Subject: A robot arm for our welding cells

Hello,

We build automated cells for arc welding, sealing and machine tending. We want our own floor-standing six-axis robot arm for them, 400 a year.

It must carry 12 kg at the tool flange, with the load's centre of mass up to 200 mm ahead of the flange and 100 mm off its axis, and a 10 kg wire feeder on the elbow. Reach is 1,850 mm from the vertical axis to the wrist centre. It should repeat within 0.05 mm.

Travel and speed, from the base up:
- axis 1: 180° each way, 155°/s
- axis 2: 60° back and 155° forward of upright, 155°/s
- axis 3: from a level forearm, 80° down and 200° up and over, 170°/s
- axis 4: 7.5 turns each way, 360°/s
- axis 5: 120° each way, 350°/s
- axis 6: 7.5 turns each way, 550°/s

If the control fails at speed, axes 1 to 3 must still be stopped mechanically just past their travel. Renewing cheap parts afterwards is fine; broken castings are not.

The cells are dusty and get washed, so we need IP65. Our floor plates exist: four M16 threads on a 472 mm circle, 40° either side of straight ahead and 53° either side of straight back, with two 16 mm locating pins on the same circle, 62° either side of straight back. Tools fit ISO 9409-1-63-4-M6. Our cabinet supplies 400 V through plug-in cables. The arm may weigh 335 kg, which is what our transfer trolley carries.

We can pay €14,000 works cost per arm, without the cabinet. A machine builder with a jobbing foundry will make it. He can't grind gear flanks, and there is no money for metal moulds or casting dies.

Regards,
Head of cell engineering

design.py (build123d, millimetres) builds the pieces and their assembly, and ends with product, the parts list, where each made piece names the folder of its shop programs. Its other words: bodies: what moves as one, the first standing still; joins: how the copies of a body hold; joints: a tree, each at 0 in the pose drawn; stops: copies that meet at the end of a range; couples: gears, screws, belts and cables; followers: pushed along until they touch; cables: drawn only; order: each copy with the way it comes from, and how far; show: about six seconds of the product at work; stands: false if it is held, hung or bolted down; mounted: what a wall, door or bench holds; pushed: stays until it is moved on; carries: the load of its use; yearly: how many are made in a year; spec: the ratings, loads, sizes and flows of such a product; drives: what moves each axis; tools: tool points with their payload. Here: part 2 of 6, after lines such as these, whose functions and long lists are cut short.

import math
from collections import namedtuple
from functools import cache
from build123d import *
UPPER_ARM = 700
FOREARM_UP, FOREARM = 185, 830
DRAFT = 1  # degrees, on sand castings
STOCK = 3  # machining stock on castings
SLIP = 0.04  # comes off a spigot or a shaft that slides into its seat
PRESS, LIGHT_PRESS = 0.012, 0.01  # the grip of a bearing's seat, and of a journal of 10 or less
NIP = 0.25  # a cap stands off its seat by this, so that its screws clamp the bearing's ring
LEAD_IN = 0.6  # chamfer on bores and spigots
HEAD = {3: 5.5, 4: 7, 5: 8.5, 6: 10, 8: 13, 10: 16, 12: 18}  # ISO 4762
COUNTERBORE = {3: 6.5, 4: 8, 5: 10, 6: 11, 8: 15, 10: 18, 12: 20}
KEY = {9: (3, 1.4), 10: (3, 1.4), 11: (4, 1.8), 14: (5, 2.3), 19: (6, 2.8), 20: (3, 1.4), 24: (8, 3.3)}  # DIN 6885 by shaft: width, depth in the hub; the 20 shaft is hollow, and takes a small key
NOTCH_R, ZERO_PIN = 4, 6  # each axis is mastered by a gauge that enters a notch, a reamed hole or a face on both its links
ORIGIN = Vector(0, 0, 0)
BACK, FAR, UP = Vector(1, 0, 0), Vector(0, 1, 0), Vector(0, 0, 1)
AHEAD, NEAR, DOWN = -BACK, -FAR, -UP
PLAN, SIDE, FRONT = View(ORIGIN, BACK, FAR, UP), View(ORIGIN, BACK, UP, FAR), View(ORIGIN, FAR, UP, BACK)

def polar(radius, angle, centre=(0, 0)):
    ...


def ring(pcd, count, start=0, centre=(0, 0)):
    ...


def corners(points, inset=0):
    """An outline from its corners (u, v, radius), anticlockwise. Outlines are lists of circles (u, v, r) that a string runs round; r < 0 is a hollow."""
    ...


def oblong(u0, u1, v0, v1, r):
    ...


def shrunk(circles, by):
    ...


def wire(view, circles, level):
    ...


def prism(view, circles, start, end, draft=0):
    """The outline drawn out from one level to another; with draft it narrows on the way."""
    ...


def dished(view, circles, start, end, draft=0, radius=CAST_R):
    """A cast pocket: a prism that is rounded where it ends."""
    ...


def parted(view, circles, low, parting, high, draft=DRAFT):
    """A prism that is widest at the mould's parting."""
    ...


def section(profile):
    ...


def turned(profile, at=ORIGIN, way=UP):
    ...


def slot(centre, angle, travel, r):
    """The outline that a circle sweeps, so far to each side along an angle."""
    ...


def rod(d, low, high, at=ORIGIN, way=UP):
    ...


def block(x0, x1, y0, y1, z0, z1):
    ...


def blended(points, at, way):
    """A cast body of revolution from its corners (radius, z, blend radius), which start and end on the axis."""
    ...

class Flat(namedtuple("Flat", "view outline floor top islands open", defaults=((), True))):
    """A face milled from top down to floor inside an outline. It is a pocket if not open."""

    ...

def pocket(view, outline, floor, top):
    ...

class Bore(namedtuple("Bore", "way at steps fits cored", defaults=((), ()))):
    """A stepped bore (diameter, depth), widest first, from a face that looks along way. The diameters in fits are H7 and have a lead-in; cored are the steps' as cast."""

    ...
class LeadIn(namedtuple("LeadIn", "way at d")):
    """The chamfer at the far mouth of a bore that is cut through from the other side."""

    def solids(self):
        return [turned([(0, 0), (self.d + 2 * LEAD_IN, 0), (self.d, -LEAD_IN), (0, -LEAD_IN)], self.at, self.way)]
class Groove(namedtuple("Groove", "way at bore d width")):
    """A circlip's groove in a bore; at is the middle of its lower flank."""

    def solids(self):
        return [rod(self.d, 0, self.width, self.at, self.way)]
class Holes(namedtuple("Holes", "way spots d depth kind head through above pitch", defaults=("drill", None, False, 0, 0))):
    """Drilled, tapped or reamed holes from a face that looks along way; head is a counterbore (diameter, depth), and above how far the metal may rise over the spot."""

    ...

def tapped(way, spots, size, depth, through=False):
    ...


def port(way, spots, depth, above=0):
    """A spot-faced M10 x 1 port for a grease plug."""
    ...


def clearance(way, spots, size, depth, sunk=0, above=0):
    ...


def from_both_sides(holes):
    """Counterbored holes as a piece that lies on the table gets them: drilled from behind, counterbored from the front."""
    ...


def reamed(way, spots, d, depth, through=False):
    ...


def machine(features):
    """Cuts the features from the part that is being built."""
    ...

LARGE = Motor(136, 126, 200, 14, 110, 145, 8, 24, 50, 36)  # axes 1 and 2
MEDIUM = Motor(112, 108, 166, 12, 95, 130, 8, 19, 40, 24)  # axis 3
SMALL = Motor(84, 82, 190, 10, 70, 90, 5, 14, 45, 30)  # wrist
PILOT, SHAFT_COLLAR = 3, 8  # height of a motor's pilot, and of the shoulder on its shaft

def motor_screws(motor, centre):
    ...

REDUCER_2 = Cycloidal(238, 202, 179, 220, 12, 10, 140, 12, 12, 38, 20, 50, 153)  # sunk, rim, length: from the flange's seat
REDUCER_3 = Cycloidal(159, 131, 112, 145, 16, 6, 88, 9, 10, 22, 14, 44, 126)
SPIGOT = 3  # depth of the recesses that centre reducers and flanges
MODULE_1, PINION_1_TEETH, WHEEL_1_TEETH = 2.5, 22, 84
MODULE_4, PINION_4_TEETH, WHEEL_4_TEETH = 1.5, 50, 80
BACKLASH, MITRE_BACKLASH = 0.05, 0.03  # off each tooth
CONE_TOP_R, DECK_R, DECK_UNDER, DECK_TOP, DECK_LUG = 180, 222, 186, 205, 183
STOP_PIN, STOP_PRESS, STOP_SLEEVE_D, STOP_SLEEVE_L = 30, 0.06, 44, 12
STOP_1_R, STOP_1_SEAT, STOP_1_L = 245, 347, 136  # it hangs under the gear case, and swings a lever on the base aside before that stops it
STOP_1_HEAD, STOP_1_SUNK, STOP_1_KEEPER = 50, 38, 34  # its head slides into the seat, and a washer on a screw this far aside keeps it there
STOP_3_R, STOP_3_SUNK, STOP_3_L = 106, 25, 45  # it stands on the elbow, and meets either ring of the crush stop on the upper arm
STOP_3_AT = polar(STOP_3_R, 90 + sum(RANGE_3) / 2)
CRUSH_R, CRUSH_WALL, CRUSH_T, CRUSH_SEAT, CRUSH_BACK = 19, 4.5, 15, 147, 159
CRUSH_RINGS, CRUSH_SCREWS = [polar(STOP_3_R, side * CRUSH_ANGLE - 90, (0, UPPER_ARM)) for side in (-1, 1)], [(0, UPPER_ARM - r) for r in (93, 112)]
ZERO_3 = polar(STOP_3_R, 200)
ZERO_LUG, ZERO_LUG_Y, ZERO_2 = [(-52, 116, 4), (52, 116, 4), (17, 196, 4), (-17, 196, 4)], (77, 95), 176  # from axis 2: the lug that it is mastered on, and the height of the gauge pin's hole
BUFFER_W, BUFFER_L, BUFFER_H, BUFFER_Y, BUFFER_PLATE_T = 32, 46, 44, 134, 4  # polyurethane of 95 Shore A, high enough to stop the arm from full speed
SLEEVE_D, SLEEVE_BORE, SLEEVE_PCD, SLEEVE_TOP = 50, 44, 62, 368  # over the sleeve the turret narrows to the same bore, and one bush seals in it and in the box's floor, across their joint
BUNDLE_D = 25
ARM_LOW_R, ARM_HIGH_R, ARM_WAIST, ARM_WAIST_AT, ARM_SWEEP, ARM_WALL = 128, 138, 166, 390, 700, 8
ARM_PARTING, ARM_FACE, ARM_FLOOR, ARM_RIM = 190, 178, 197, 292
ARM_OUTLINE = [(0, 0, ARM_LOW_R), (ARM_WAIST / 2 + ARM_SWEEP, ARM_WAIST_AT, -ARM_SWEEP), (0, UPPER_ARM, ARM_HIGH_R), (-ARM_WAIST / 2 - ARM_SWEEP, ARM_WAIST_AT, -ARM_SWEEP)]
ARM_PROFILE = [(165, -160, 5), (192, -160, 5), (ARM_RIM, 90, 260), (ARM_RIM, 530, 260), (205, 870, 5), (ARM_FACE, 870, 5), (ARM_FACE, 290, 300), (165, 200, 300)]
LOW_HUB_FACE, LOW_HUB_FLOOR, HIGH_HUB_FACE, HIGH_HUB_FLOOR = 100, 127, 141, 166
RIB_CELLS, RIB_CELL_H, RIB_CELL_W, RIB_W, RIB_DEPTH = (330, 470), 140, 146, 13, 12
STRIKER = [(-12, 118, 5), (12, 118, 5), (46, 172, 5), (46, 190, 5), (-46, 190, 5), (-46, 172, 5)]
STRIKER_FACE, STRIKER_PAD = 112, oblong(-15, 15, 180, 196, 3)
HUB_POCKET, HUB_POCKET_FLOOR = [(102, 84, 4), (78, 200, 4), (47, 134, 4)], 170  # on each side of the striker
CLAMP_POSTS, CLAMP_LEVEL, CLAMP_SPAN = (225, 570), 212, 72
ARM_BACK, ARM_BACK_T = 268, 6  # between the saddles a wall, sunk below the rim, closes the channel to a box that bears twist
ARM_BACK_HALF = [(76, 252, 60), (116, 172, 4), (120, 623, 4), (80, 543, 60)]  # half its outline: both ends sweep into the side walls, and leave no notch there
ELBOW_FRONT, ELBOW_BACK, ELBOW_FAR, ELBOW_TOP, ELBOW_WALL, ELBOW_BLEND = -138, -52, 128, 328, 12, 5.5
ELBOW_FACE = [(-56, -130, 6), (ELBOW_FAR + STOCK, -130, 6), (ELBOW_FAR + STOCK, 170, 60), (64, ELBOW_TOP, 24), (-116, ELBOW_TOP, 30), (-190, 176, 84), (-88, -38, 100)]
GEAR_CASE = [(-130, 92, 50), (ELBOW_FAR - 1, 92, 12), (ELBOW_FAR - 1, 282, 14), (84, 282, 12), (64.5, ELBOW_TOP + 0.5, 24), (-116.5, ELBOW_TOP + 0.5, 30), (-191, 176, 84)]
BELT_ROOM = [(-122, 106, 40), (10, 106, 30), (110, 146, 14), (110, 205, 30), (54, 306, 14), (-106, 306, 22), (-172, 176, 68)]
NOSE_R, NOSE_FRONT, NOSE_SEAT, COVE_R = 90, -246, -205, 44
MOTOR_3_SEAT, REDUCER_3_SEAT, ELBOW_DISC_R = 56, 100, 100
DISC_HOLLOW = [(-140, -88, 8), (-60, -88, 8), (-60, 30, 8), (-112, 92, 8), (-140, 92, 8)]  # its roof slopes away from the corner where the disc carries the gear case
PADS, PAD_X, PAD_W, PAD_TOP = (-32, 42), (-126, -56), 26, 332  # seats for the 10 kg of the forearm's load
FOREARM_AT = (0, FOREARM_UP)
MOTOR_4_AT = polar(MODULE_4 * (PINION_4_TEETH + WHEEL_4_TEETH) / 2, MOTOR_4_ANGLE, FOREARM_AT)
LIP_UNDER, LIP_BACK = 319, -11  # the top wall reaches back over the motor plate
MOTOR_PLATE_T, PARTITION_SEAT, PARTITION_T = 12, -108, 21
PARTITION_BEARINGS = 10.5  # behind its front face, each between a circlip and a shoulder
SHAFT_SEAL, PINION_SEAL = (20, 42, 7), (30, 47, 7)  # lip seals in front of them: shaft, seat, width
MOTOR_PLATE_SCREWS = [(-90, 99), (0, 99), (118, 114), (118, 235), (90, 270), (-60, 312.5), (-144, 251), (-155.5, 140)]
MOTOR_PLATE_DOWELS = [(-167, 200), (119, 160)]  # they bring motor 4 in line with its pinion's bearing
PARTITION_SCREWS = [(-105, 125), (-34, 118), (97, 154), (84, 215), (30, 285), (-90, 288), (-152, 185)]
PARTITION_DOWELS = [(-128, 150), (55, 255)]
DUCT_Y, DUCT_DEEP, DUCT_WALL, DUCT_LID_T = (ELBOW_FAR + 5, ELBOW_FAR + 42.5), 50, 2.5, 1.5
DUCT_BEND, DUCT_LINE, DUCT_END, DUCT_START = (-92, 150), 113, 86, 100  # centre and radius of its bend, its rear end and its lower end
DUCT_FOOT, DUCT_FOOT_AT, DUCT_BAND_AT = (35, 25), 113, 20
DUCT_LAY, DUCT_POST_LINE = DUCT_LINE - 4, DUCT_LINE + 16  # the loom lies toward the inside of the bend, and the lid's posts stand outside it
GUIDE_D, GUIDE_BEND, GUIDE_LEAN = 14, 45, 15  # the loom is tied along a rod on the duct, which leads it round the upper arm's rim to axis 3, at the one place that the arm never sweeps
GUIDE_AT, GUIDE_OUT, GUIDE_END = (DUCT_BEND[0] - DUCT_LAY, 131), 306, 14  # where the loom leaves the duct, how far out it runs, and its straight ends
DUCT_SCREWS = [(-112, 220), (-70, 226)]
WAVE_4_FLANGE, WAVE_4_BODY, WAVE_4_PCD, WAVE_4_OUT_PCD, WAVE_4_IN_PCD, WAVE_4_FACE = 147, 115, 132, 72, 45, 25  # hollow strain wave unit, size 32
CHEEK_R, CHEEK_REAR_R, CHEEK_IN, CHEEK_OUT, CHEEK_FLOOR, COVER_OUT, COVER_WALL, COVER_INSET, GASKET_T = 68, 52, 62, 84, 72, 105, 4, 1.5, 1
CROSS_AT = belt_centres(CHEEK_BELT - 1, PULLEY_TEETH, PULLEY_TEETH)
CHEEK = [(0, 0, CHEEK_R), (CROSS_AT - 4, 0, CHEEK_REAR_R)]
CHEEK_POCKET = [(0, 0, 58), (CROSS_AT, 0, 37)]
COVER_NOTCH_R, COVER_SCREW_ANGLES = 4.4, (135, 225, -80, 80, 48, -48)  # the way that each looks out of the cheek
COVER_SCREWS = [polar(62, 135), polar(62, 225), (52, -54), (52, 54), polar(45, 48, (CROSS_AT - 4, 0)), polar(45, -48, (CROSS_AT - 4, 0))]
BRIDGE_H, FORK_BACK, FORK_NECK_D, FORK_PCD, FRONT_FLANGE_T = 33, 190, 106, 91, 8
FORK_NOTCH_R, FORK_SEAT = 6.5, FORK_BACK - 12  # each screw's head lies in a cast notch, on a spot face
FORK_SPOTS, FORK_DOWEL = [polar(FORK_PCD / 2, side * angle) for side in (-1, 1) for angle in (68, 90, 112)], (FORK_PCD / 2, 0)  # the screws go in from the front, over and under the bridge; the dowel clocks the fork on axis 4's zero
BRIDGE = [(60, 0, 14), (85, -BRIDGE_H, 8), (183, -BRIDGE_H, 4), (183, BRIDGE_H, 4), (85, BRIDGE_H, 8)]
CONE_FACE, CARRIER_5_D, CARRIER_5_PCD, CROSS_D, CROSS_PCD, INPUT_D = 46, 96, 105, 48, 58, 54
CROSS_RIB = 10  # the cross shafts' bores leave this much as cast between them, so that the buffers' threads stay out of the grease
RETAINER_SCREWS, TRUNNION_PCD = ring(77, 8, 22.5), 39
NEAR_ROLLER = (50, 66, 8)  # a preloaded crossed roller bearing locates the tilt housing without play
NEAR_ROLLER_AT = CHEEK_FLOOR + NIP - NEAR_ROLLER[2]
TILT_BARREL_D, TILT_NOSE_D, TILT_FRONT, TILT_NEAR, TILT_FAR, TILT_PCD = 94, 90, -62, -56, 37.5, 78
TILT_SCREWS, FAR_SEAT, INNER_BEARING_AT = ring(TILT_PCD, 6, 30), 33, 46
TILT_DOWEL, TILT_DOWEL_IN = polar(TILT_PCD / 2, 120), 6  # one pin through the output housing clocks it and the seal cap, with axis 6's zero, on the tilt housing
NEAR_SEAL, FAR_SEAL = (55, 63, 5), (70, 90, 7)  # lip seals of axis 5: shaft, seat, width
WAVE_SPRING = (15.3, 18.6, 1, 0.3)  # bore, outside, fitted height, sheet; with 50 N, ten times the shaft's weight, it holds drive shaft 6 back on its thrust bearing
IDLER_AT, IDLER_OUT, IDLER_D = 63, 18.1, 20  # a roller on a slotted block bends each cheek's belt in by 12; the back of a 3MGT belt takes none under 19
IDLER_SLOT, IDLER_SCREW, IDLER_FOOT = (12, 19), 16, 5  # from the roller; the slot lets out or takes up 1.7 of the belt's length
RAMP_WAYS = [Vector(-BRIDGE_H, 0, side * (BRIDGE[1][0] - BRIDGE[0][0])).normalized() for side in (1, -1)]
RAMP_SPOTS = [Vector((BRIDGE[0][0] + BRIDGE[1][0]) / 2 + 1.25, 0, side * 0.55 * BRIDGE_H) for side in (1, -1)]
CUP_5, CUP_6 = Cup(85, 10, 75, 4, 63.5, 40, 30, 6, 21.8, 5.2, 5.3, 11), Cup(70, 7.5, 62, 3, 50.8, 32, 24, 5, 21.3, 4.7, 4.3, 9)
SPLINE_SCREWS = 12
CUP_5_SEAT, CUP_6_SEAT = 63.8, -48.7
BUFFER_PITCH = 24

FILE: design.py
@cache
def arm_outside():
    """Drawn from the mould along y."""
    with BuildPart() as arm:
        add(parted(SIDE, ARM_OUTLINE, 150, ARM_PARTING, ARM_RIM + 10))
        add(prism(FRONT, corners(ARM_PROFILE), -160, 160), mode=Mode.INTERSECT)
        add(blended([(0, LOW_HUB_FACE - STOCK), (112, LOW_HUB_FACE - STOCK), (123, 132, 20), (124.5, ARM_PARTING - 6), (0, ARM_PARTING - 6)], ORIGIN, FAR))
        add(blended([(0, HIGH_HUB_FACE - STOCK), (76, HIGH_HUB_FACE - STOCK), (79, 150, 4), (133, 150, 4), (134.5, ARM_PARTING - 4), (0, ARM_PARTING - 4)], (0, 0, UPPER_ARM), FAR))
        add(prism(SIDE, oblong(-15, 15, UPPER_ARM - 127, UPPER_ARM - 84, 4), 154, CRUSH_SEAT - STOCK, DRAFT))  # the crush stop's pad
        add(prism(SIDE, corners(STRIKER), ARM_PARTING - 8, STRIKER_FACE, DRAFT))
        add(prism(SIDE, STRIKER_PAD, ARM_PARTING - 9, STRIKER_FACE + 2, DRAFT))
        add(Solid.make_loft([wire(SIDE, [(0, 110, 62), (0, 236, 30)], ARM_FACE + 4), wire(SIDE, [(0, 100, 34), (0, 168, 10)], 136)], ruled=True))  # the swell under the striker
        for side in (-1, 1):
            add(dished(SIDE, corners([(side * u, v, r) for u, v, r in HUB_POCKET[::side]]), HUB_POCKET_FLOOR - 8, HUB_POCKET_FLOOR, 5 * DRAFT, 2.2), mode=Mode.SUBTRACT)
        for middle in RIB_CELLS:
            cell = [(-RIB_CELL_W / 2, middle - RIB_CELL_H / 2), (RIB_CELL_W / 2, middle - RIB_CELL_H / 2), (RIB_CELL_W / 2, middle + RIB_CELL_H / 2), (-RIB_CELL_W / 2, middle + RIB_CELL_H / 2)]
            for a, b in zip(cell, cell[1:] + cell[:1]):
                triangle = corners([(0, middle, 4), (*a, 4), (*b, 4)], RIB_W / 2)
                add(dished(SIDE, triangle, ARM_FACE - 4, ARM_FACE + RIB_DEPTH - 0.5, 5 * DRAFT, 2.2), mode=Mode.SUBTRACT)
    return arm.part


@cache
def arm_room():
    """The channel that the harness lies in, with its cross ribs, its back wall and the wells over both reducers."""
    with BuildPart() as room:
        add(dished(SIDE, shrunk(ARM_OUTLINE, ARM_WALL + 1), ARM_RIM + 20, ARM_FLOOR, DRAFT))
        add(blended([(0, LOW_HUB_FLOOR + STOCK), (106, LOW_HUB_FLOOR + STOCK, 8), (115, ARM_FLOOR + 4), (0, ARM_FLOOR + 4)], ORIGIN, FAR))
        add(blended([(0, HIGH_HUB_FLOOR + STOCK), (62, HIGH_HUB_FLOOR + STOCK, 6), (78, HIGH_HUB_FLOOR - 6, 6), (122, HIGH_HUB_FLOOR - 6, 8), (124, ARM_FLOOR + 4), (0, ARM_FLOOR + 4)], (0, 0, UPPER_ARM), FAR))
        add(dished(SIDE, corners([(-108, 40, 10), (108, 40, 10), (88, 215, 14), (-88, 215, 14)]), ARM_FLOOR + 3, 177, 3 * DRAFT))
        for level in CLAMP_POSTS:
            add(prism(SIDE, oblong(-130, 130, level - 9, level + 9, 4), HIGH_HUB_FLOOR - 10, CLAMP_LEVEL + STOCK, 2 * DRAFT), mode=Mode.SUBTRACT)
        back = prism(SIDE, corners(ARM_BACK_HALF + [(-u, v, r) for u, v, r in ARM_BACK_HALF[::-1]]), ARM_BACK, ARM_BACK + ARM_BACK_T)
        add(back.fillet(2.5, back.faces().filter_by(Axis.Y).edges()), mode=Mode.SUBTRACT)
    return room.part


@cache
def arm_blank():
    return arm_outside() - arm_room()


LOW_HUB_SCREWS = clearance(FAR, SIDE.spots(ring(REDUCER_2.out_pcd, REDUCER_2.out_count), LOW_HUB_FLOOR), REDUCER_2.out_screw, LOW_HUB_FLOOR - LOW_HUB_FACE)
HIGH_HUB_SCREWS = clearance(FAR, SIDE.spots(ring(REDUCER_3.out_pcd, REDUCER_3.out_count, 0, (0, UPPER_ARM)), HIGH_HUB_FLOOR), REDUCER_3.out_screw, HIGH_HUB_FLOOR - HIGH_HUB_FACE)
ARM_DRAINS = clearance(FAR, SIDE.spots([(-80, 150), (80, 150), (-112, UPPER_ARM), (112, UPPER_ARM)], ARM_FLOOR), 6, ARM_FLOOR - 148)  # it is clamped through them on the mill
CRUSH_HOLES = clearance(FAR, SIDE.spots(CRUSH_SCREWS, CRUSH_BACK), 10, CRUSH_BACK - CRUSH_SEAT)
ARM_CUTS = [
    ARM_DRAINS,
    pocket(SIDE, [(0, 0, 84)], LOW_HUB_FLOOR, LOW_HUB_FLOOR + 5),
    pocket(SIDE, [(0, UPPER_ARM, 58)], HIGH_HUB_FLOOR, HIGH_HUB_FLOOR + 5),
    *[pocket(SIDE, oblong(-52, 52, level - 22, level + 22, 11), CLAMP_LEVEL, CLAMP_LEVEL + 5) for level in CLAMP_POSTS],
    tapped(FAR, SIDE.spots([(side * CLAMP_SPAN / 2, level) for level in CLAMP_POSTS for side in (-1, 1)], CLAMP_LEVEL), 6, 12),
    Flat(SIDE, [(0, 0, 130)], LOW_HUB_FACE, LOW_HUB_FACE - 5),
    pocket(SIDE, [(0, UPPER_ARM, 84)], HIGH_HUB_FACE, HIGH_HUB_FACE - 5),
    pocket(SIDE, oblong(-30, 30, UPPER_ARM - 142, UPPER_ARM - 81, 11), CRUSH_SEAT, CRUSH_SEAT - STOCK - 1),
    pocket(SIDE, [(*spot, 9) for spot in CRUSH_SCREWS], CRUSH_BACK, CRUSH_BACK + 8),
    CRUSH_HOLES,
    reamed(NEAR, [SIDE.at(0, ZERO_2, STRIKER_FACE)], ZERO_PIN, 14),
    reamed(NEAR, [SIDE.at(*ZERO_3, 150) + UP * UPPER_ARM], ZERO_PIN, 11, True),
    Holes(NEAR, [SIDE.at(0, UPPER_ARM, HIGH_HUB_FACE + SPIGOT)], 18, HIGH_HUB_FLOOR - HIGH_HUB_FACE - SPIGOT + 1, through=True),  # to the grease outlet of reducer 3
    Bore(NEAR, SIDE.at(0, 0, LOW_HUB_FACE), [(REDUCER_2.output, SPIGOT)], [REDUCER_2.output]),
    Bore(NEAR, SIDE.at(0, UPPER_ARM, HIGH_HUB_FACE), [(REDUCER_3.output, SPIGOT)], [REDUCER_3.output]),
    *[Holes(NEAR, [s - FAR * (h.depth - SPIGOT) for s in h.spots], h.d, h.depth - SPIGOT + 1, through=True) for h in (LOW_HUB_SCREWS, HIGH_HUB_SCREWS)],
]


def make_upper_arm():
    with BuildPart() as arm:
        add(arm_blank())
        machine(ARM_CUTS)
    return arm.part


ELBOW_PARTING = ELBOW_BACK + STOCK
GEAR_ROOM = [(*FOREARM_AT, MODULE_4 * WHEEL_4_TEETH / 2 + 5), (*MOTOR_4_AT, MODULE_4 * PINION_4_TEETH / 2 + 5)]
NOSE_AT = FRONT.at(*FOREARM_AT)


@cache
def elbow_outside():
    """Drawn from the mould along x."""
    hood = -ELBOW_FRONT
    with BuildPart() as elbow:
        face = prism(FRONT, corners(ELBOW_FACE), ELBOW_PARTING, NOSE_FRONT - 20, DRAFT)
        wall = prism(SIDE, [(0, 0, hood), (0, 400, hood)], -250, 200) - prism(SIDE, [(0, 0, hood - ELBOW_WALL), (0, 400, hood - ELBOW_WALL)], -260, MOTOR_3_SEAT - 6.5)
        wall -= prism(SIDE, corners([(-84, -150, 4), (100, -150, 4), (100, -60, 4), (-70, -60, 4)]), -260, 210)
        nose = blended([(0, -ELBOW_FRONT - 7), (NOSE_R + COVE_R + 15, -ELBOW_FRONT - 7), (NOSE_R + COVE_R + 14, -ELBOW_FRONT - 1), (NOSE_R + 6, -ELBOW_FRONT + 1, COVE_R), (NOSE_R - 1, -NOSE_FRONT + STOCK, 13), (0, -NOSE_FRONT + STOCK)], NOSE_AT, AHEAD)
        add(wall & dished(FRONT, corners(ELBOW_FACE), ELBOW_PARTING, ELBOW_FRONT - 1.5, DRAFT, ELBOW_BLEND))
        add(nose & face)
        add(prism(FRONT, corners(GEAR_CASE), ELBOW_PARTING, ELBOW_FRONT + 9, DRAFT))
        disc = prism(SIDE, corners([(-81, -114, 2), (ELBOW_PARTING, -115, 30), (0, -ELBOW_DISC_R - 1, 60), (ELBOW_DISC_R - 22, -ELBOW_DISC_R + 14, 70), (ELBOW_DISC_R + 4, 0, 70), (ELBOW_DISC_R - 30, ELBOW_DISC_R - 6, 60), (-60, 104, 8),
                                    (ELBOW_FRONT + 5, 100, 6), (ELBOW_FRONT + 5, -20, 20)]), MOTOR_3_SEAT - 9, ELBOW_FAR + 9)
        add(disc & parted(FRONT, oblong(MOTOR_3_SEAT - 6, ELBOW_FAR + 5, -160, 160, 5), -150, ELBOW_PARTING, 120))
        add(prism(FRONT, oblong(100, ELBOW_FAR + 4, 96, 250, 5), ELBOW_PARTING, ELBOW_FRONT + 10, DRAFT))
        add(parted(FRONT, oblong(-98, 50, LIP_UNDER + 1.2, ELBOW_TOP, 3), ELBOW_BACK - 20, ELBOW_PARTING, LIP_BACK + 1)
            & prism(PLAN, oblong(ELBOW_FRONT, LIP_BACK, -99, 51, 20), LIP_UNDER - 5, ELBOW_TOP + 5))
        for y in PADS:
            add(prism(FRONT, oblong(y - PAD_W / 2, y + PAD_W / 2, ELBOW_TOP - 12, PAD_TOP + STOCK, 3), ELBOW_PARTING, PAD_X[0], DRAFT))
        add(blended([(0, 130), (44, 130), (41, 153, 6), (0, 153)], FRONT.at(-92, FOREARM_UP - 6), AHEAD))  # boss of the oil plug
        add(prism(FRONT, oblong(-99, -70, FOREARM_UP - 34, FOREARM_UP + 34, 6), ELBOW_FRONT + 2, NOSE_FRONT + 1, DRAFT))  # pad that axis 4 is mastered on
    return elbow.part


@cache
def elbow_room():
    """Cores hollow the gear case, the seat of reducer 3 and the disc in front of it"""
    with BuildPart() as room:
        crescent = prism(SIDE, [(0, 0, -ELBOW_FRONT - ELBOW_WALL - 4), (0, 400, -ELBOW_FRONT - ELBOW_WALL - 4)], 40, ELBOW_FAR - 14) - rod(172, 30, ELBOW_FAR, ORIGIN, FAR)
        crescent -= prism(SIDE, [(*STOP_3_AT, STOP_PIN / 2 + 11)], ELBOW_FAR, ELBOW_FAR - STOP_3_SUNK - 7, DRAFT)
        add(crescent & prism(SIDE, corners(DISC_HOLLOW), MOTOR_3_SEAT - 12, ELBOW_FAR))
        add(turned([(0, 80), (REDUCER_3.pilot - 2 * STOCK, 80), (REDUCER_3.pilot - 2 * STOCK, REDUCER_3_SEAT + STOCK), (REDUCER_3.flange - STOCK, REDUCER_3_SEAT + STOCK), (REDUCER_3.flange - STOCK, 150), (0, 150)], ORIGIN, FAR))
        add(dished(FRONT, corners(BELT_ROOM, STOCK), ELBOW_PARTING + 6, PARTITION_SEAT + STOCK))
        add(dished(FRONT, GEAR_ROOM, PARTITION_SEAT + 2 * STOCK, ELBOW_FRONT + 11, radius=3))
        add(blended([(0, 120), (61, 120), (61, 166), (WAVE_4_BODY / 2 - STOCK, 170), (WAVE_4_BODY / 2 - STOCK, -NOSE_SEAT + STOCK), (WAVE_4_FLANGE / 2 - STOCK, -NOSE_SEAT + STOCK), (WAVE_4_FLANGE / 2 - STOCK, -NOSE_FRONT - 5), (0, -NOSE_FRONT - 5)], NOSE_AT, AHEAD))
    return room.part


@cache
def elbow_blank():
    return elbow_outside() - elbow_room()


ELBOW_PORT = port(AHEAD, [FRONT.at(-114, FOREARM_UP + 14, -153)], 27)  # axis 4's oil is filled to this level
REDUCER_3_PORT = port(BACK, [Vector(ELBOW_DISC_R, MOTOR_3_SEAT + 12, 0)], 12, 2)._replace(through=False)
ELBOW_DRAIN = port(FAR, [SIDE.at(-114, 135, ELBOW_FAR)], 12)._replace(through=False)
NOSE_FACE, FAR_FACE = Flat(FRONT, [(*FOREARM_AT, 120)], NOSE_FRONT, NOSE_FRONT - 5), Flat(SIDE, oblong(-170, 140, -150, 310, 20), ELBOW_FAR, ELBOW_FAR + 7)
MOTOR_3_FACE = pocket(SIDE, oblong(-60, 125, -125, 60, 11), MOTOR_3_SEAT, MOTOR_3_SEAT - 8)
ELBOW_CUTS = [
    Flat(FRONT, corners([(-215, 150, 11), (-150, 70, 11), (46, 70, 11), (46, 105.5, 4), (170, 105.5, 11), (170, LIP_UNDER + 1, 11), (-215, LIP_UNDER + 1, 11)]), ELBOW_BACK, ELBOW_PARTING + 1),
    pocket(FRONT, corners(BELT_ROOM), PARTITION_SEAT, ELBOW_BACK),
    tapped(BACK, FRONT.spots(MOTOR_PLATE_SCREWS, ELBOW_BACK), 6, 15),
    *[pocket(FRONT, oblong(y - 26, y + 26, PAD_TOP, PAD_TOP + 24, 11), PAD_X[0] - 0.5, ELBOW_PARTING) for y in PADS],
    NOSE_FACE,
    Bore(AHEAD, FRONT.at(*FOREARM_AT, NOSE_FRONT), [(WAVE_4_FLANGE - 5, 7)]),
    Bore(AHEAD, FRONT.at(*FOREARM_AT, NOSE_FRONT), [(WAVE_4_FLANGE + 0.4, NOSE_SEAT - NOSE_FRONT), (WAVE_4_BODY, 80)], [WAVE_4_BODY], [WAVE_4_FLANGE - 2 * STOCK, WAVE_4_BODY - 2 * STOCK]),
    tapped(AHEAD, FRONT.spots(ring(WAVE_4_PCD, 12, 0, FOREARM_AT), NOSE_SEAT), 5, 13),
    FAR_FACE,
    Bore(FAR, SIDE.at(0, 0, ELBOW_FAR), [(REDUCER_3.flange + 3, ELBOW_FAR - REDUCER_3_SEAT), (REDUCER_3.pilot, 51), (MEDIUM.pilot, 80)], [REDUCER_3.pilot, MEDIUM.pilot]),  # the motor's pilot is bored through, in line with the reducer's
    tapped(FAR, SIDE.spots(ring(REDUCER_3.pcd, REDUCER_3.count, 0), REDUCER_3_SEAT), REDUCER_3.screw, 14),
    tapped(FAR, SIDE.spots(DUCT_SCREWS, ELBOW_FAR), 6, 13),
    MOTOR_3_FACE,
    LeadIn(NEAR, SIDE.at(0, 0, MOTOR_3_SEAT), MEDIUM.pilot),
    tapped(NEAR, SIDE.spots(motor_screws(MEDIUM, (0, 0)), MOTOR_3_SEAT), MEDIUM.screw, 15),
    Bore(FAR, SIDE.at(*STOP_3_AT, ELBOW_FAR), [(STOP_PIN, STOP_3_SUNK)], [STOP_PIN]),
    reamed(FAR, [SIDE.at(*ZERO_3, ELBOW_FAR)], ZERO_PIN, 9),
    pocket(SIDE, oblong(NOSE_FRONT - 14, NOSE_FRONT + 42, FOREARM_UP - 48, FOREARM_UP + 48, 11), -95, -100),  # at axis 4's zero, the rear flange's flat is parallel to this face
    ELBOW_PORT, ELBOW_DRAIN, REDUCER_3_PORT,
]
ELBOW_JIG_HOLES = [tapped(BACK, FRONT.spots(PARTITION_SCREWS, PARTITION_SEAT), 5, 12), reamed(BACK, FRONT.spots(PARTITION_DOWELS, PARTITION_SEAT), 6, 10),
                   reamed(BACK, FRONT.spots(MOTOR_PLATE_DOWELS, ELBOW_BACK), 6, 10), Holes(FAR, ELBOW_DRAIN.spots, 7, ELBOW_FAR - 36, through=True),
                   tapped(UP, PLAN.spots([(x, y) for x in (-116, -72) for y in PADS], PAD_TOP), 8, 12), Holes(BACK, REDUCER_3_PORT.spots, 7, ELBOW_DISC_R - 20, through=True)]


def make_elbow_housing():
    with BuildPart() as elbow:
        add(elbow_blank())
        machine(ELBOW_CUTS + ELBOW_JIG_HOLES)
    return elbow.part


@cache
def fork_outside():
    """Drawn from the mould along z; every seat is bored from outside."""
    with BuildPart() as fork:
        for y0, y1 in ((CHEEK_IN, CHEEK_OUT + STOCK + 1), (-CHEEK_OUT - STOCK - 1, -CHEEK_IN)):
            add(prism(SIDE, CHEEK, y0 - 5, y1 + 5) & parted(PLAN, oblong(-90, 170, y0, y1, 4), -80, 0, 80))
        add(blended([(0, CONE_FACE - 4), (48, CONE_FACE - 4), (65, CHEEK_IN + 1.5), (65, CHEEK_IN + 8), (0, CHEEK_IN + 8)], ORIGIN, FAR) & parted(PLAN, oblong(-90, 90, CONE_FACE - 0.5, 90, 4), -80, 0, 80))
        add(blended([(0, -TILT_NEAR - 3), (44, -TILT_NEAR - 3), (50, CHEEK_IN + 1.5), (50, CHEEK_IN + 8), (0, CHEEK_IN + 8)], ORIGIN, NEAR) & parted(PLAN, oblong(-90, 90, -90, TILT_NEAR - 1, 4), -80, 0, 80))  # boss of the near seal
        plan = corners([(40, -72, 4), (138, -72, 10), (156, -50, 24), (182, -47, 4), (182, 47, 4), (156, 50, 24), (138, 72, 10), (40, 72, 4)])
        add(prism(SIDE, corners(BRIDGE), -80, 80) & parted(PLAN, plan, -40, 0, 40))
        add(parted(PLAN, oblong(CARRIER_5_D / 2 - 4, BRIDGE[1][0], CHEEK_IN - 13, CHEEK_IN + 4, 3), -24, 0, 24))  # step beside the far cheek
        add(blended([(0, 144), (30, 144), (FORK_NECK_D / 2, 174, 8), (FORK_NECK_D / 2, FORK_BACK + 9), (0, FORK_BACK + 9)], ORIGIN, BACK) & parted(PLAN, oblong(100, FORK_BACK + STOCK, -70, 70, 4), -60, 0, 60))
        flange = parted(PLAN, oblong(FORK_SEAT - STOCK, FORK_BACK + 20, -70, 70, 4), -100, 0, 100)
        add([prism(FRONT, [(y, z, FORK_NOTCH_R), (y, 1.5 * z, FORK_NOTCH_R + 0.5)], 140, FORK_BACK) - flange for y, z in FORK_SPOTS], mode=Mode.SUBTRACT)
    return fork.part


@cache
def fork_room():
    """Two cores: one through both cheeks, one under the three bores that meet."""
    reach = CHEEK_OUT + 25
    return Compound([turned([(0, -reach), (54, -reach), (54, CONE_FACE - 12), (88, CONE_FACE - 12), (88, reach), (0, reach)], ORIGIN, FAR),
                     rod(42, -reach, reach, (CROSS_AT, 0, 0), FAR) + rod(40, CROSS_AT, FORK_BACK + 25, ORIGIN, BACK)])


@cache
def fork_blank():
    return fork_outside() - fork_room()

def cheek_cuts(side, screws, depth):
    way = FAR * side
    return [Flat(SIDE, oblong(-90, 170, -90, 90, 20), side * CHEEK_OUT, side * (CHEEK_OUT + 6)),
            pocket(SIDE, CHEEK_POCKET, side * CHEEK_FLOOR, side * CHEEK_OUT),
            Bore(way, SIDE.at(CROSS_AT, 0, side * CHEEK_FLOOR), [(CROSS_D, CHEEK_FLOOR - CROSS_RIB / 2)], [CROSS_D]),
            tapped(way, SIDE.spots(ring(CROSS_PCD, 4, 0, (CROSS_AT, 0)), side * CHEEK_FLOOR), 4, 10.5),
            tapped(way, SIDE.spots(screws, side * CHEEK_FLOOR), 4, depth),
            tapped(way, [SIDE.at(IDLER_AT, -IDLER_OUT - IDLER_SCREW, side * CHEEK_FLOOR)], 4, CHEEK_FLOOR - CHEEK_IN, True),
            tapped(way, SIDE.spots(COVER_SCREWS, side * CHEEK_OUT), 4, 10)]


FORK_PORT = port(DOWN, [Vector(CROSS_AT + 2, side * 34, -BRIDGE_H) for side in (-1, 1)], 12)  # inlet and outlet
FORK_SCREWS = clearance(AHEAD, FRONT.spots(FORK_SPOTS, FORK_SEAT - STOCK), 6, FORK_BACK - FORK_SEAT + STOCK, STOCK)
RAMP_HOLES = [tapped(way, [spot], 4, 6.7) for way, spot in zip(RAMP_WAYS, RAMP_SPOTS)]
FORK_CUTS = [
    *cheek_cuts(1, ring(CARRIER_5_PCD, 8, 22.5), 9.5),
    pocket(SIDE, slot((-CHEEK_R - 3, 0), 0, 3.5, NOTCH_R), CHEEK_IN - 1, CHEEK_OUT),
    pocket(FRONT, oblong(CHEEK_IN - 12, CHEEK_OUT + 14, -30, 30, 7), 2 - CHEEK_R, -CHEEK_R - 1),  # the flat that axis 5 is mastered on
    Bore(FAR, SIDE.at(0, 0, CHEEK_FLOOR), [(CARRIER_5_D, CHEEK_FLOOR - CONE_FACE + 1)], [CARRIER_5_D], [88]),
    *cheek_cuts(-1, RETAINER_SCREWS, 9),
    Bore(NEAR, SIDE.at(0, 0, -CHEEK_FLOOR), [(NEAR_ROLLER[1], CHEEK_FLOOR - NEAR_ROLLER_AT), (NEAR_SEAL[1], CHEEK_FLOOR - NEAR_ROLLER_AT + 0.5 + NEAR_SEAL[2]), (59, 16)], [NEAR_ROLLER[1]], [54, 54, 54]),
    Flat(FRONT, [(0, 0, 70)], FORK_BACK, FORK_BACK + 6),
    Bore(BACK, Vector(FORK_BACK, 0, 0), [(INPUT_D, 76)], [INPUT_D]),
    Bore(BACK, Vector(CROSS_AT - 18, 0, 0), [(18.8, 12 + WAVE_SPRING[2]), (15, 15)]),
    reamed(BACK, [Vector(CROSS_AT - 18, 0, 0)], 19, 12.4),
    reamed(BACK, [FRONT.at(*FORK_DOWEL, FORK_BACK)], 6, 12),
    *from_both_sides(FORK_SCREWS),
    *RAMP_HOLES,
    FORK_PORT,
]


def make_wrist_fork():
    with BuildPart() as fork:
        add(fork_blank())
        machine(FORK_CUTS)
    return fork.part


COVER_SEAT = CHEEK_OUT + 0.85 * GASKET_T  # the screws squeeze the gasket to this


@cache
def cover_outside():
    with BuildPart() as cover:
        add(parted(SIDE, shrunk(CHEEK, COVER_INSET), COVER_SEAT - 2, COVER_SEAT - 0.5, COVER_OUT, 1.5 * DRAFT))
        fillet(cover.faces().sort_by(Axis.Y)[-1].edges(), 17)
    return cover.part


@cache
def cover_room():
    with BuildPart() as room:
        add(parted(SIDE, shrunk(CHEEK, 12), COVER_SEAT - 14, COVER_SEAT - 0.5, COVER_OUT - COVER_WALL, 3 * DRAFT))
        fillet(room.faces().sort_by(Axis.Y)[-1].edges(), 11)
        add([prism(SIDE, [(*spot, COVER_NOTCH_R + COVER_WALL + 1)], COVER_OUT, COVER_SEAT - 15, DRAFT) for spot in COVER_SCREWS], mode=Mode.SUBTRACT)  # a boss behind each screw's notch
    return room.part


@cache
def cover_blank():
    return cover_outside() - cover_room()


COVER_LIP = COVER_SEAT + 5  # the screws' heads lie in notches, on this level
COVER_HOLES = clearance(FAR, SIDE.spots(COVER_SCREWS, COVER_LIP), 4, COVER_LIP - COVER_SEAT)
COVER_CUTS = [Flat(SIDE, oblong(-90, 170, -90, 90, 20), COVER_SEAT, COVER_SEAT - 4),
              *[pocket(SIDE, [(*spot, COVER_NOTCH_R), (*polar(9, angle, spot), COVER_NOTCH_R)], COVER_LIP, COVER_OUT) for spot, angle in zip(COVER_SCREWS, COVER_SCREW_ANGLES)],
              clearance(NEAR, SIDE.spots(COVER_SCREWS, COVER_SEAT), 4, COVER_LIP - COVER_SEAT)]


def make_wrist_cover():
    with BuildPart() as cover:
        add(cover_blank())
        machine(COVER_CUTS)
    return cover.part


@cache
def tilt_outside():
    """Drawn from the mould along z."""
    with BuildPart() as tilt:
        r = TILT_BARREL_D / 2
        add(blended([(0, TILT_NEAR - 9), (30, TILT_NEAR - 9), (31, TILT_NEAR + 1), (r - 5, TILT_NEAR + 3, 3), (r - 5, -36, 3), (r, -30, 3), (r, TILT_FAR + 9), (0, TILT_FAR + 9)], ORIGIN, FAR))
        add(parted(PLAN, oblong(-70, 70, TILT_NEAR - STOCK, TILT_FAR + STOCK + 1, 4), -60, 0, 60, 1.5 * DRAFT), mode=Mode.INTERSECT)
        nose = blended([(0, 0), (39, 0), (40, 36), (TILT_NOSE_D / 2, 42, 3), (TILT_NOSE_D / 2, -TILT_FRONT + 9), (0, -TILT_FRONT + 9)], ORIGIN, AHEAD)
        add(nose & parted(PLAN, oblong(TILT_FRONT - STOCK, 70, -70, 70, 4), -60, 0, 60, 1.5 * DRAFT))
    return tilt.part


@cache
def tilt_room():
    """The core, under the two bores that meet."""
    return rod(25, TILT_NEAR - 25, 14, ORIGIN, FAR) + rod(24, 0, -TILT_FRONT + 25, ORIGIN, AHEAD)


@cache
def tilt_blank():
    return tilt_outside() - tilt_room()


TILT_PORT = port(DOWN, [Vector(0, y, -TILT_BARREL_D / 2 + 1) for y in (-19, 5)], 33, 1.5)  # inlet and outlet
TILT_CUTS = [
    TILT_PORT,
    pocket(SIDE, [(0, 0, CARRIER_5_D / 2 + 1)], TILT_FAR, TILT_NOSE_D / 2 + 1),
    pocket(SIDE, slot((TILT_FRONT - 1, 0), 0, 7, NOTCH_R), TILT_NOSE_D / 2 - 3, TILT_NOSE_D / 2 + 1),
    pocket(PLAN, oblong(TILT_FRONT - 14, -38, -24, 24, 7), TILT_NOSE_D / 2 - 1.5, TILT_NOSE_D / 2 + 1),  # the flat on its nose
    Bore(FAR, SIDE.at(0, 0, TILT_FAR), [(70, TILT_FAR - FAR_SEAT)], [70]),
    tapped(FAR, SIDE.spots(ring(CUP_5.boss_pcd, 8), FAR_SEAT), CUP_5.boss_screw, 12.5),
    Flat(SIDE, [(0, 0, 50)], TILT_NEAR, TILT_NEAR - 5),
    Bore(NEAR, SIDE.at(0, 0, TILT_NEAR), [(50, NIP - TILT_NEAR - INNER_BEARING_AT), (31, 15.5 - TILT_NEAR)], [50]),
    tapped(NEAR, SIDE.spots(ring(TRUNNION_PCD, 4, 45), NIP - INNER_BEARING_AT), 4, 10),
    Flat(FRONT, [(0, 0, 60)], TILT_FRONT, TILT_FRONT - 5),
    Bore(AHEAD, Vector(TILT_FRONT, 0, 0), [(CUP_6.od, CUP_6_SEAT - TILT_FRONT), (52, 15), (32, 37), (30, 58)], [CUP_6.od, 32]),
    Groove(AHEAD, Vector(-34, 0, 0), 32, 33.7, 1.3),
    tapped(AHEAD, FRONT.spots(ring(CUP_6.pcd, SPLINE_SCREWS, 15), CUP_6_SEAT), 3, 7),
    tapped(AHEAD, FRONT.spots(TILT_SCREWS, TILT_FRONT), 4, 9),
    reamed(AHEAD, [FRONT.at(TILT_DOWEL[0], -TILT_DOWEL[1], TILT_FRONT)], 4, TILT_DOWEL_IN),
]


def make_tilt_housing():
    with BuildPart() as tilt:
        add(tilt_blank())
        machine(TILT_CUTS)
    return tilt.part


# ================================================================ the loom's duct on the elbow: a bent box tube, milled open, with a welded lug, foot and guide, and a screwed lid on its far side
DUCT_MIDDLE, DUCT_W = (sum(DUCT_Y) + DUCT_WALL) / 2, DUCT_Y[1] - DUCT_Y[0]
DUCT_MOUTH = Vector(DUCT_BEND[0] - DUCT_LINE, DUCT_Y[0], DUCT_START)
DUCT_POSTS = [polar(DUCT_POST_LINE, 164, DUCT_BEND), polar(DUCT_POST_LINE, 108, DUCT_BEND), (DUCT_END - 24, DUCT_BEND[1] + DUCT_POST_LINE)]
DUCT_THREADS = tapped(FAR, SIDE.spots(DUCT_POSTS, DUCT_Y[0] + DUCT_WALL), 4, DUCT_WALL, True)
GUIDE_INWARD, GUIDE_ASIDE = -SIDE.at(*GUIDE_AT).normalized(), (GUIDE_D + BUNDLE_D) / 2
GUIDE_NORMAL, GUIDE_SLANT = GUIDE_INWARD.cross(FAR), (GUIDE_OUT - DUCT_Y[1] - GUIDE_END - GUIDE_BEND) / math.cos(math.radians(GUIDE_LEAN))
GUIDE_START = SIDE.at(*GUIDE_AT, DUCT_Y[0] + DUCT_WALL) - GUIDE_NORMAL * GUIDE_ASIDE
GUIDE_PATH = [(DUCT_W - DUCT_WALL + GUIDE_END, GUIDE_LEAN), (GUIDE_SLANT, 90 - GUIDE_LEAN), (math.hypot(*GUIDE_AT) - 2 * GUIDE_BEND - GUIDE_SLANT * math.sin(math.radians(GUIDE_LEAN)), 90), (GUIDE_END, 0)]  # each straight, and the bend after it


def make_cable_duct():
    x, z = DUCT_BEND
    with BuildPart() as duct:
        with BuildLine(Plane.XZ.offset(-DUCT_Y[0])):
            Line((x - DUCT_LINE, DUCT_START), (x - DUCT_LINE, z))
            CenterArc((x, z), DUCT_LINE, 180, -90)
            Line((x, z + DUCT_LINE), (DUCT_END, z + DUCT_LINE))
        with BuildSketch(Plane(DUCT_MOUTH)):
            outside = Rectangle(DUCT_DEEP, DUCT_W, align=(Align.CENTER, Align.MIN))
            fillet(outside.vertices().group_by(Axis.Y)[0], DUCT_WALL)
            with Locations((0, DUCT_WALL)):
                Rectangle(DUCT_DEEP - 2 * DUCT_WALL, DUCT_W, align=(Align.CENTER, Align.MIN), mode=Mode.SUBTRACT)
        sweep()
        machine([DUCT_THREADS])
    return duct.part


def guide_points():
    """Where each straight and each bend of the guide ends, with the heading there."""
    points, turn = [(GUIDE_START, FAR)], Axis(ORIGIN, -GUIDE_NORMAL)
    for feed, bend in GUIDE_PATH:
        at, way = points[-1]
        at += way * feed
        points.append((at, way))
        if bend:
            inward = way.cross(GUIDE_NORMAL) * GUIDE_BEND
            points.append((at + inward - inward.rotate(turn, bend), way.rotate(turn, bend)))
    return points


def make_cable_guide():
    points = guide_points()
    with BuildPart() as guide:
        with BuildLine():
            for k, ((start, way), (end, _)) in enumerate(zip(points, points[1:])):
                TangentArc(start, end, tangent=way) if k % 2 else Line(start, end)
        with BuildSketch(Plane(GUIDE_START, z_dir=FAR)):
            Circle(GUIDE_D / 2)
        sweep()
    return guide.part


def make_duct_foot():
    with BuildPart() as foot:
        Box(DUCT_FOOT[0], DUCT_W, DUCT_FOOT[1])
    return foot.part


# ================================================================ the buffer of axis 2, cut from a polyurethane bar and bonded to the steel plate that its screws clamp
BUFFER_R, BUFFER_T = 3, BUFFER_H - BUFFER_PLATE_T
BUFFER_OUTLINE, BUFFER_SCREWS = oblong(-BUFFER_W / 2, BUFFER_W / 2, -BUFFER_L / 2, BUFFER_L / 2, BUFFER_R), [(0, -BUFFER_PITCH / 2), (0, BUFFER_PITCH / 2)]
BUFFER_HOLES = Holes(UP, PLAN.spots(BUFFER_SCREWS, BUFFER_T), COUNTERBORE[6], BUFFER_T, through=True)


def make_buffer():
    with BuildPart() as buffer:
        with BuildSketch():
            RectangleRounded(BUFFER_W, BUFFER_L, BUFFER_R)
        extrude(amount=BUFFER_T)
        machine([BUFFER_HOLES])
    return buffer.part


# ================================================================ servo motors: the flange's face is z = 0, the shaft points up, the plugs sit on +x
def motor_section(motor, low, high):
    half, notch = motor.body / 2, motor.pcd / 2 / math.sqrt(2) - HEAD[motor.screw] / 2 - 1
    quarter = [(half, -notch, 2), (half, notch, 2), (notch, notch, HEAD[motor.screw] / 2)]
    return prism(PLAN, corners([(*tuple(Vector(u, v).rotate(Axis.Z, 90 * k))[:2], r) for k in range(4) for u, v, r in quarter]), low, high)


def motor_levels(motor):
    """Where the stator ends, where the brake ends, and the rotor's diameter"""
    return -round(0.58 * motor.length), -round(0.75 * motor.length), round(0.5 * motor.body)


def make_motor_stator(motor):
    end, _, rotor = motor_levels(motor)
    with BuildPart() as stator:
        with BuildSketch():
            RectangleRounded(motor.flange, motor.flange, motor.flange / 12)
        extrude(amount=-motor.plate)
        add(motor_section(motor, end, -motor.plate))
        add(turned([(0, 0), (motor.pilot, 0), (motor.pilot, PILOT, LEAD_IN), (0, PILOT)]))
        add(rod(rotor + 2, end + 8, -motor.plate - 4), mode=Mode.SUBTRACT)
        add(rod(motor.shaft + 6.1, end, PILOT), mode=Mode.SUBTRACT)
        machine([Holes(UP, PLAN.spots(motor_screws(motor, (0, 0)), 0), motor.screw + 1, motor.plate)])
    return stator.part


def make_motor_rotor(motor):
    end, brake, rotor = motor_levels(motor)
    journal, (width, proud) = motor.shaft + 6, KEY[motor.shaft]
    with BuildPart() as shaft:
        revolve(section([(0, motor.reach), (motor.shaft - 0.02, motor.reach, LEAD_IN), (motor.shaft - 0.02, SHAFT_COLLAR), (journal, SHAFT_COLLAR), (journal, -motor.plate - 4.2), (rotor, -motor.plate - 4.2),
                         (rotor, end + 8.2), (journal, end + 8.2), (journal, end - 12), (rotor + 8, end - 12), (rotor + 8, end - 16), (12, end - 16), (12, brake - 16), (rotor - 14, brake - 16), (rotor - 14, brake - 18), (0, brake - 18)]), Axis.Z)
        add(block(0, motor.shaft / 2 + proud - 0.3, -width / 2 + 0.01, width / 2 - 0.01, SHAFT_COLLAR + 3, motor.reach - 2))  # its key, DIN 6885
        machine(motor_end_thread(motor))
    return shaft.part


def motor_end_thread(motor):
    return [tapped(UP, [Vector(0, 0, motor.reach)], 8 if motor is LARGE else 6, 19)] if motor is not SMALL else []


def make_motor_brake(motor):
    end, back, rotor = motor_levels(motor)
    with BuildPart() as brake:
        add(motor_section(motor, back, end))
        add([rod(rotor + 10, end - 16.3, end), rod(14, back, end)], mode=Mode.SUBTRACT)
    return brake.part


def plug_spots(motor):
    """The mouths of the power and the encoder plug, which look toward the flange."""
    return [Vector(motor.body / 2 + motor.plug / 2, side * motor.body / 6, motor_levels(motor)[1] + 12) for side in (-1, 1)]


def make_motor_encoder(motor):
    _, front, rotor = motor_levels(motor)
    half, back, wide = motor.body / 2, -motor.length, motor.body / 6 + 12.5
    with BuildPart() as cap:
        add(motor_section(motor, back, front))
        add(blended([(0, back), (0.5 * half, back), (1.05 * half, back + 0.1 * half, half), (1.45 * half, back + 0.5 * half), (1.45 * half, front + 1), (0, front + 1)], ORIGIN, UP), mode=Mode.INTERSECT)
        add(prism(PLAN, corners([(half - 6, -wide, 1), (half + motor.plug, 1 - wide, 5), (half + motor.plug, wide - 1, 5), (half - 6, wide, 1)]), back + 0.3 * half, front)
            & prism(SIDE, corners([(0, back, 1), (half, back + 0.3 * half - 1, 1), (half + motor.plug + 1, front - 14, 1), (half + motor.plug + 1, front + 2, 1), (0, front + 2, 1)]), -half, half))
        add([rod(20, -13, 0, spot) for spot in plug_spots(motor)])
        add(rod(rotor - 8, front - 24, front), mode=Mode.SUBTRACT)
    return cap.part


# ================================================================ gears
# All run on the fast side of the reducers, so all are case-hardened and ground; the shop grinds no flanks, and buys them
# At full speed axis 1's pair does 10.4 m/s, the mitres 10.8 and 6.5, in grease; axis 4's pair does 18.8, in oil
def flank(module, teeth, backlash=BACKLASH):
    """Half a tooth's angle (radians) at the root, the foot of the involute, its middle and the tip, each with its radius."""
    pitch, pressure = module * teeth / 2, math.radians(20)
    base, root, tip = pitch * math.cos(pressure), pitch - 1.25 * module, pitch + module
    foot = max(base, root + 0.3 * module)

    def half(r):
        lean = math.acos(min(base / r, 1))
        return (math.pi * module - 2 * backlash) / (4 * pitch) + math.tan(pressure) - pressure - math.tan(lean) + lean
    return [(r, half(r)) for r in (root, foot, (foot + tip) / 2, tip)]


def gap_outline(left, beyond, right):
    return Wire([Edge.make_line(left[0], left[1]), Edge.make_three_point_arc(*left[1:]), Edge.make_line(left[3], beyond), Edge.make_line(beyond, right[3]),
                 Edge.make_three_point_arc(*right[:0:-1]), Edge.make_line(right[1], right[0]), Edge.make_line(right[0], left[0])])


def tooth_gaps(module, teeth, low, high):
    """A tooth is centred on +x."""
    step, points = 2 * math.pi / teeth, flank(module, teeth)
    left, right = ([Vector(*polar(r, math.degrees(start + sign * a)), low) for r, a in points] for start, sign in ((0, 1), (step, -1)))
    beyond = Vector(*polar(points[-1][0] + module, math.degrees(step / 2)), low)
    cutter = Solid.extrude(Face(gap_outline(left, beyond, right)), UP * (high - low))
    return [cutter.moved(Rot(0, 0, 360 * k / teeth)) for k in range(teeth)]


def keyway(bore, low, high):
    width, depth = KEY[bore]
    return block(0, bore / 2 + depth, -width / 2, width / 2, low, high)


def tip_d(module, teeth):
    return module * (teeth + 2)


WHEEL_1_AT, WHEEL_1_W, WHEEL_1_PCD = 324, 20, 72
CENTRE_WHEEL = [(60, 0, LEAD_IN), (tip_d(MODULE_1, WHEEL_1_TEETH), 0), (tip_d(MODULE_1, WHEEL_1_TEETH), WHEEL_1_W), (184, WHEEL_1_W, 1), (184, 9, 1.5), (60, 9, LEAD_IN)]
CENTRE_WHEEL_SCREWS = clearance(UP, PLAN.spots(ring(WHEEL_1_PCD, 6), 9), 5, 9)


def make_centre_wheel():
    with BuildPart() as wheel:
        revolve(section(CENTRE_WHEEL), Axis.Z)
        add(tooth_gaps(MODULE_1, WHEEL_1_TEETH, -1, WHEEL_1_W + 1), mode=Mode.SUBTRACT)
        machine([CENTRE_WHEEL_SCREWS])
    return wheel.part


PINION_1_L, PINION_1_W, PINION_1_SEAT = 98, 24, 43  # z runs from the motor's shoulder
PINION_1 = [(LARGE.shaft, 0, LEAD_IN), (40, 0, 1), (40, PINION_1_L - PINION_1_W, 1.5), (tip_d(MODULE_1, PINION_1_TEETH), PINION_1_L - PINION_1_W), (tip_d(MODULE_1, PINION_1_TEETH), PINION_1_L),
            (33, PINION_1_L, 1), (33, PINION_1_SEAT), (LARGE.shaft, PINION_1_SEAT)]
END_WASHER_T = 8  # as thick as its screw, which then stretches enough to stay tight
END_WASHER = [(9, 0), (32, 0, 0.5), (32, END_WASHER_T, 0.5), (9, END_WASHER_T)]


def make_pinion_1():
    with BuildPart() as pinion:
        revolve(section(PINION_1), Axis.Z)
        add(tooth_gaps(MODULE_1, PINION_1_TEETH, PINION_1_L - PINION_1_W - 1, PINION_1_L + 1), mode=Mode.SUBTRACT)
        add(keyway(LARGE.shaft, 0, PINION_1_SEAT), mode=Mode.SUBTRACT)
    return pinion.part


def make_end_washer():
    with BuildPart() as washer:
        revolve(section(END_WASHER), Axis.Z)
    return washer.part


WAVE_4_INPUT = NOSE_SEAT + 39.5  # the face of the unit's input shaft
WHEEL_PRESS, PINION_PRESS = 0.08, 0.04  # hold the gears of axis 4 on their seats against 50 N m or more; their peak is 10
WHEEL_4_L, WHEEL_4_W, WHEEL_4_BORE = 54.5, 11, 58  # z runs back from that face
WHEEL_SEAL = (20, 30, 7)  # it runs on tail shaft 5, and keeps the gears' oil out of the forearm
WHEEL_HUB = [(54, -2.5, LEAD_IN), (62, -2.5, 0.5), (62, WHEEL_4_L - WHEEL_4_W), (WHEEL_4_BORE + WHEEL_PRESS, WHEEL_4_L - WHEEL_4_W), (WHEEL_4_BORE + WHEEL_PRESS, WHEEL_4_L, LEAD_IN),
             (WHEEL_SEAL[1], WHEEL_4_L, 1), (WHEEL_SEAL[1], WHEEL_4_L - WHEEL_SEAL[2] - 1), (26, WHEEL_4_L - WHEEL_SEAL[2] - 1), (26, 0), (54, 0)]
WHEEL_HUB_SCREWS = clearance(UP, PLAN.spots(ring(WAVE_4_IN_PCD, 6), WHEEL_4_L), 4, WHEEL_4_L, WHEEL_4_L - 29)


def make_wheel_hub():
    return make_turned(WHEEL_HUB, [WHEEL_HUB_SCREWS])


def make_gear_4(teeth, bore, width):
    with BuildPart() as gear:
        revolve(section([(bore, 0, 0.5), (tip_d(MODULE_4, teeth), 0), (tip_d(MODULE_4, teeth), width), (bore, width, 0.5)]), Axis.Z)
        add(tooth_gaps(MODULE_4, teeth, -1, width + 1), mode=Mode.SUBTRACT)
    return gear.part


PINION_4_AT, PINION_4_W, PINION_4_BORE = -15, 13, 30  # z runs back from the partition's front face
PINION_SHAFT_L, PINION_KEY_AT, PINION_CLIP = 52, 12, PARTITION_BEARINGS + 9
PINION_CAP, CAP_GRIP = (22, 7), 0.3  # it shuts the shaft's bore and keyway against the oil
PINION_SHAFT = [(PINION_CAP[0], PINION_4_AT, LEAD_IN), (PINION_4_BORE + PINION_PRESS, PINION_4_AT, LEAD_IN), (PINION_4_BORE + PINION_PRESS, PINION_4_AT + PINION_4_W), (34, PINION_4_AT + PINION_4_W), (34, -0.5), (PINION_SEAL[0], -0.5),
                (PINION_SEAL[0], PARTITION_BEARINGS, 1), (25 + PRESS, PARTITION_BEARINGS), (25 + PRESS, PINION_CLIP), (23.9, PINION_CLIP), (23.9, PINION_CLIP + 1.3), (25, PINION_CLIP + 1.3), (25, PINION_SHAFT_L, 1),
                (SMALL.shaft, PINION_SHAFT_L, LEAD_IN), (SMALL.shaft, PINION_KEY_AT), (20, PINION_KEY_AT), (20, PINION_4_AT + PINION_CAP[1]), (PINION_CAP[0], PINION_4_AT + PINION_CAP[1])]


def make_pinion_shaft():
    with BuildPart() as shaft:
        revolve(section(PINION_SHAFT), Axis.Z)
        add(keyway(SMALL.shaft, PINION_KEY_AT, PINION_SHAFT_L), mode=Mode.SUBTRACT)
    return shaft.part


# Zerol mitres, which thrust outward only, as straight ones do; their curved teeth are drawn straight, and a pair's two hands as one piece
Mitre = namedtuple("Mitre", "module teeth face bore hub back")
LARGE_MITRE, SMALL_MITRE = Mitre(2, 22, 6.5, 20, 32, 44), Mitre(1.5, 18, 6, 10, 17.5, 25)
MITRE_KEY_AT, MITRE_SCREW_AT, MITRE_PIN_AT, MITRE_PIN = 37.5, 34.5, 20.5, 3
MITRE_SHIM = 0.3  # behind one gear of each pair; it is picked to set the backlash


def mitre_point(gear, height, across=0, scale=1):
    """A point of the heel, so high over the pitch cone and so far round; scale draws it toward the apex."""
    r = gear.module * gear.teeth / 2
    return Vector(r + height / math.sqrt(2), across, r - height / math.sqrt(2)) * scale


def mitre_levels(gear):
    """Tip and root at the heel and at the toe."""
    toe = 1 - gear.face / mitre_point(gear, 0).length
    return [mitre_point(gear, height * gear.module, 0, scale) for scale in (1, toe) for height in (0.9, -1.25)]


def mitre_gaps(gear):
    virtual = gear.teeth * math.sqrt(2)
    pitch = gear.module * virtual / 2
    side = [(r * math.cos(math.pi / virtual - a) - pitch, r * math.sin(math.pi / virtual - a)) for r, a in flank(gear.module, virtual, MITRE_BACKLASH)]
    sections = []
    for scale in (0.45, 1.3):
        left, right = ([mitre_point(gear, h, sign * t, scale) for h, t in side] for sign in (1, -1))
        beyond = mitre_point(gear, 2 * gear.module, 0, scale)
        sections.append(gap_outline(left, beyond, right))
    cutter = Solid.make_loft(sections, ruled=True)
    return [cutter.moved(Rot(0, 0, 360 * (k + 0.5) / gear.teeth)) for k in range(gear.teeth)]


def mitre_blank(gear):
    """z runs back from the apex."""
    heel, _, toe, front = mitre_levels(gear)
    back = mitre_point(gear, -1.6 * gear.module)
    with BuildPart() as mitre:
        revolve(section([(gear.bore, front.Z + 0.1), (2 * front.X - 0.2, front.Z + 0.1), (2 * toe.X, toe.Z), (2 * heel.X, heel.Z), (2 * back.X, back.Z), (gear.hub, back.Z), (gear.hub, gear.back - 1),
                         (min(gear.hub, gear.bore + 6.5), gear.back - 1), (min(gear.hub, gear.bore + 6.5), gear.back), (gear.bore, gear.back)]), Axis.Z)
        add(mitre_gaps(gear), mode=Mode.SUBTRACT)
    return mitre.part


LARGE_MITRE_CUTS = [tapped(FAR, [Vector(0, LARGE_MITRE.hub / 2, MITRE_SCREW_AT)], 4, 7, True)]  # a key carries the torque; the set screw only keeps the hub from sliding


def cross_pin(d, at):
    return Holes(BACK, [Vector(d / 2, 0, at)], MITRE_PIN, d, through=True)


def make_large_mitre():
    with BuildPart() as mitre:
        add(mitre_blank(LARGE_MITRE))
        add(keyway(LARGE_MITRE.bore, 0, LARGE_MITRE.back), mode=Mode.SUBTRACT)
        machine(LARGE_MITRE_CUTS)
    return mitre.part


def make_small_mitre():
    with BuildPart() as mitre:
        add(mitre_blank(SMALL_MITRE))
        machine([cross_pin(SMALL_MITRE.hub, MITRE_PIN_AT)])
    return mitre.part


# ================================================================ turned pieces: sections as (diameter, z, chamfer), and what is milled and drilled after
def make_turned(profile, cuts=()):
    with BuildPart() as piece:
        revolve(section(profile), Axis.Z)
        machine(cuts)
    return piece.part


KEY_L = 10


def key_floor(d):
    width, depth = KEY[d]
    return d / 2 + depth - width - 0.2


def key_seat(d, at):
    width = KEY[d][0]
    return pocket(FRONT, [(0, at + side * (KEY_L - width) / 2, width / 2) for side in (-1, 1)], key_floor(d), d / 2)


STOP_PIN_1 = [(0, 0), (STOP_1_HEAD - SLIP, 0, 1), (STOP_1_HEAD - SLIP, STOP_1_SUNK, 0.5), (STOP_PIN + 5, STOP_1_SUNK), (STOP_PIN, STOP_1_SUNK + 6), (STOP_PIN, STOP_1_L, 1), (0, STOP_1_L)]
STOP_PIN_3 = [(0, 0), (STOP_PIN + STOP_PRESS, 0, 1), (STOP_PIN + STOP_PRESS, STOP_3_L, 1), (0, STOP_3_L)]

SLEEVE_AT = DECK_TOP - 8
SLEEVE_L = SLEEVE_TOP - SLEEVE_AT
CABLE_SLEEVE = [(SLEEVE_BORE, -5, 2), (72, -5, 0.5), (72, 0), (SLEEVE_D, 0), (SLEEVE_D, SLEEVE_L, 1), (SLEEVE_BORE, SLEEVE_L, 1)]
SLEEVE_SCREWS = clearance(DOWN, PLAN.spots(ring(SLEEVE_PCD, 4), -5), 4, 5)

SEAL_RING_AT = NOSE_SEAT - 11  # z runs forward from the flange of axis 4's unit
SEAL_RING = [(116, 0, 0.5), (WAVE_4_FLANGE + 0.3, 0, LEAD_IN), (WAVE_4_FLANGE + 0.3, 30, 0.5), (110, 30, LEAD_IN), (110, 18), (100, 18), (100, 15), (116, 15)]
SEAL_RING_SCREWS = clearance(UP, PLAN.spots(ring(WAVE_4_PCD, 12), 30), 5, 30, 12)
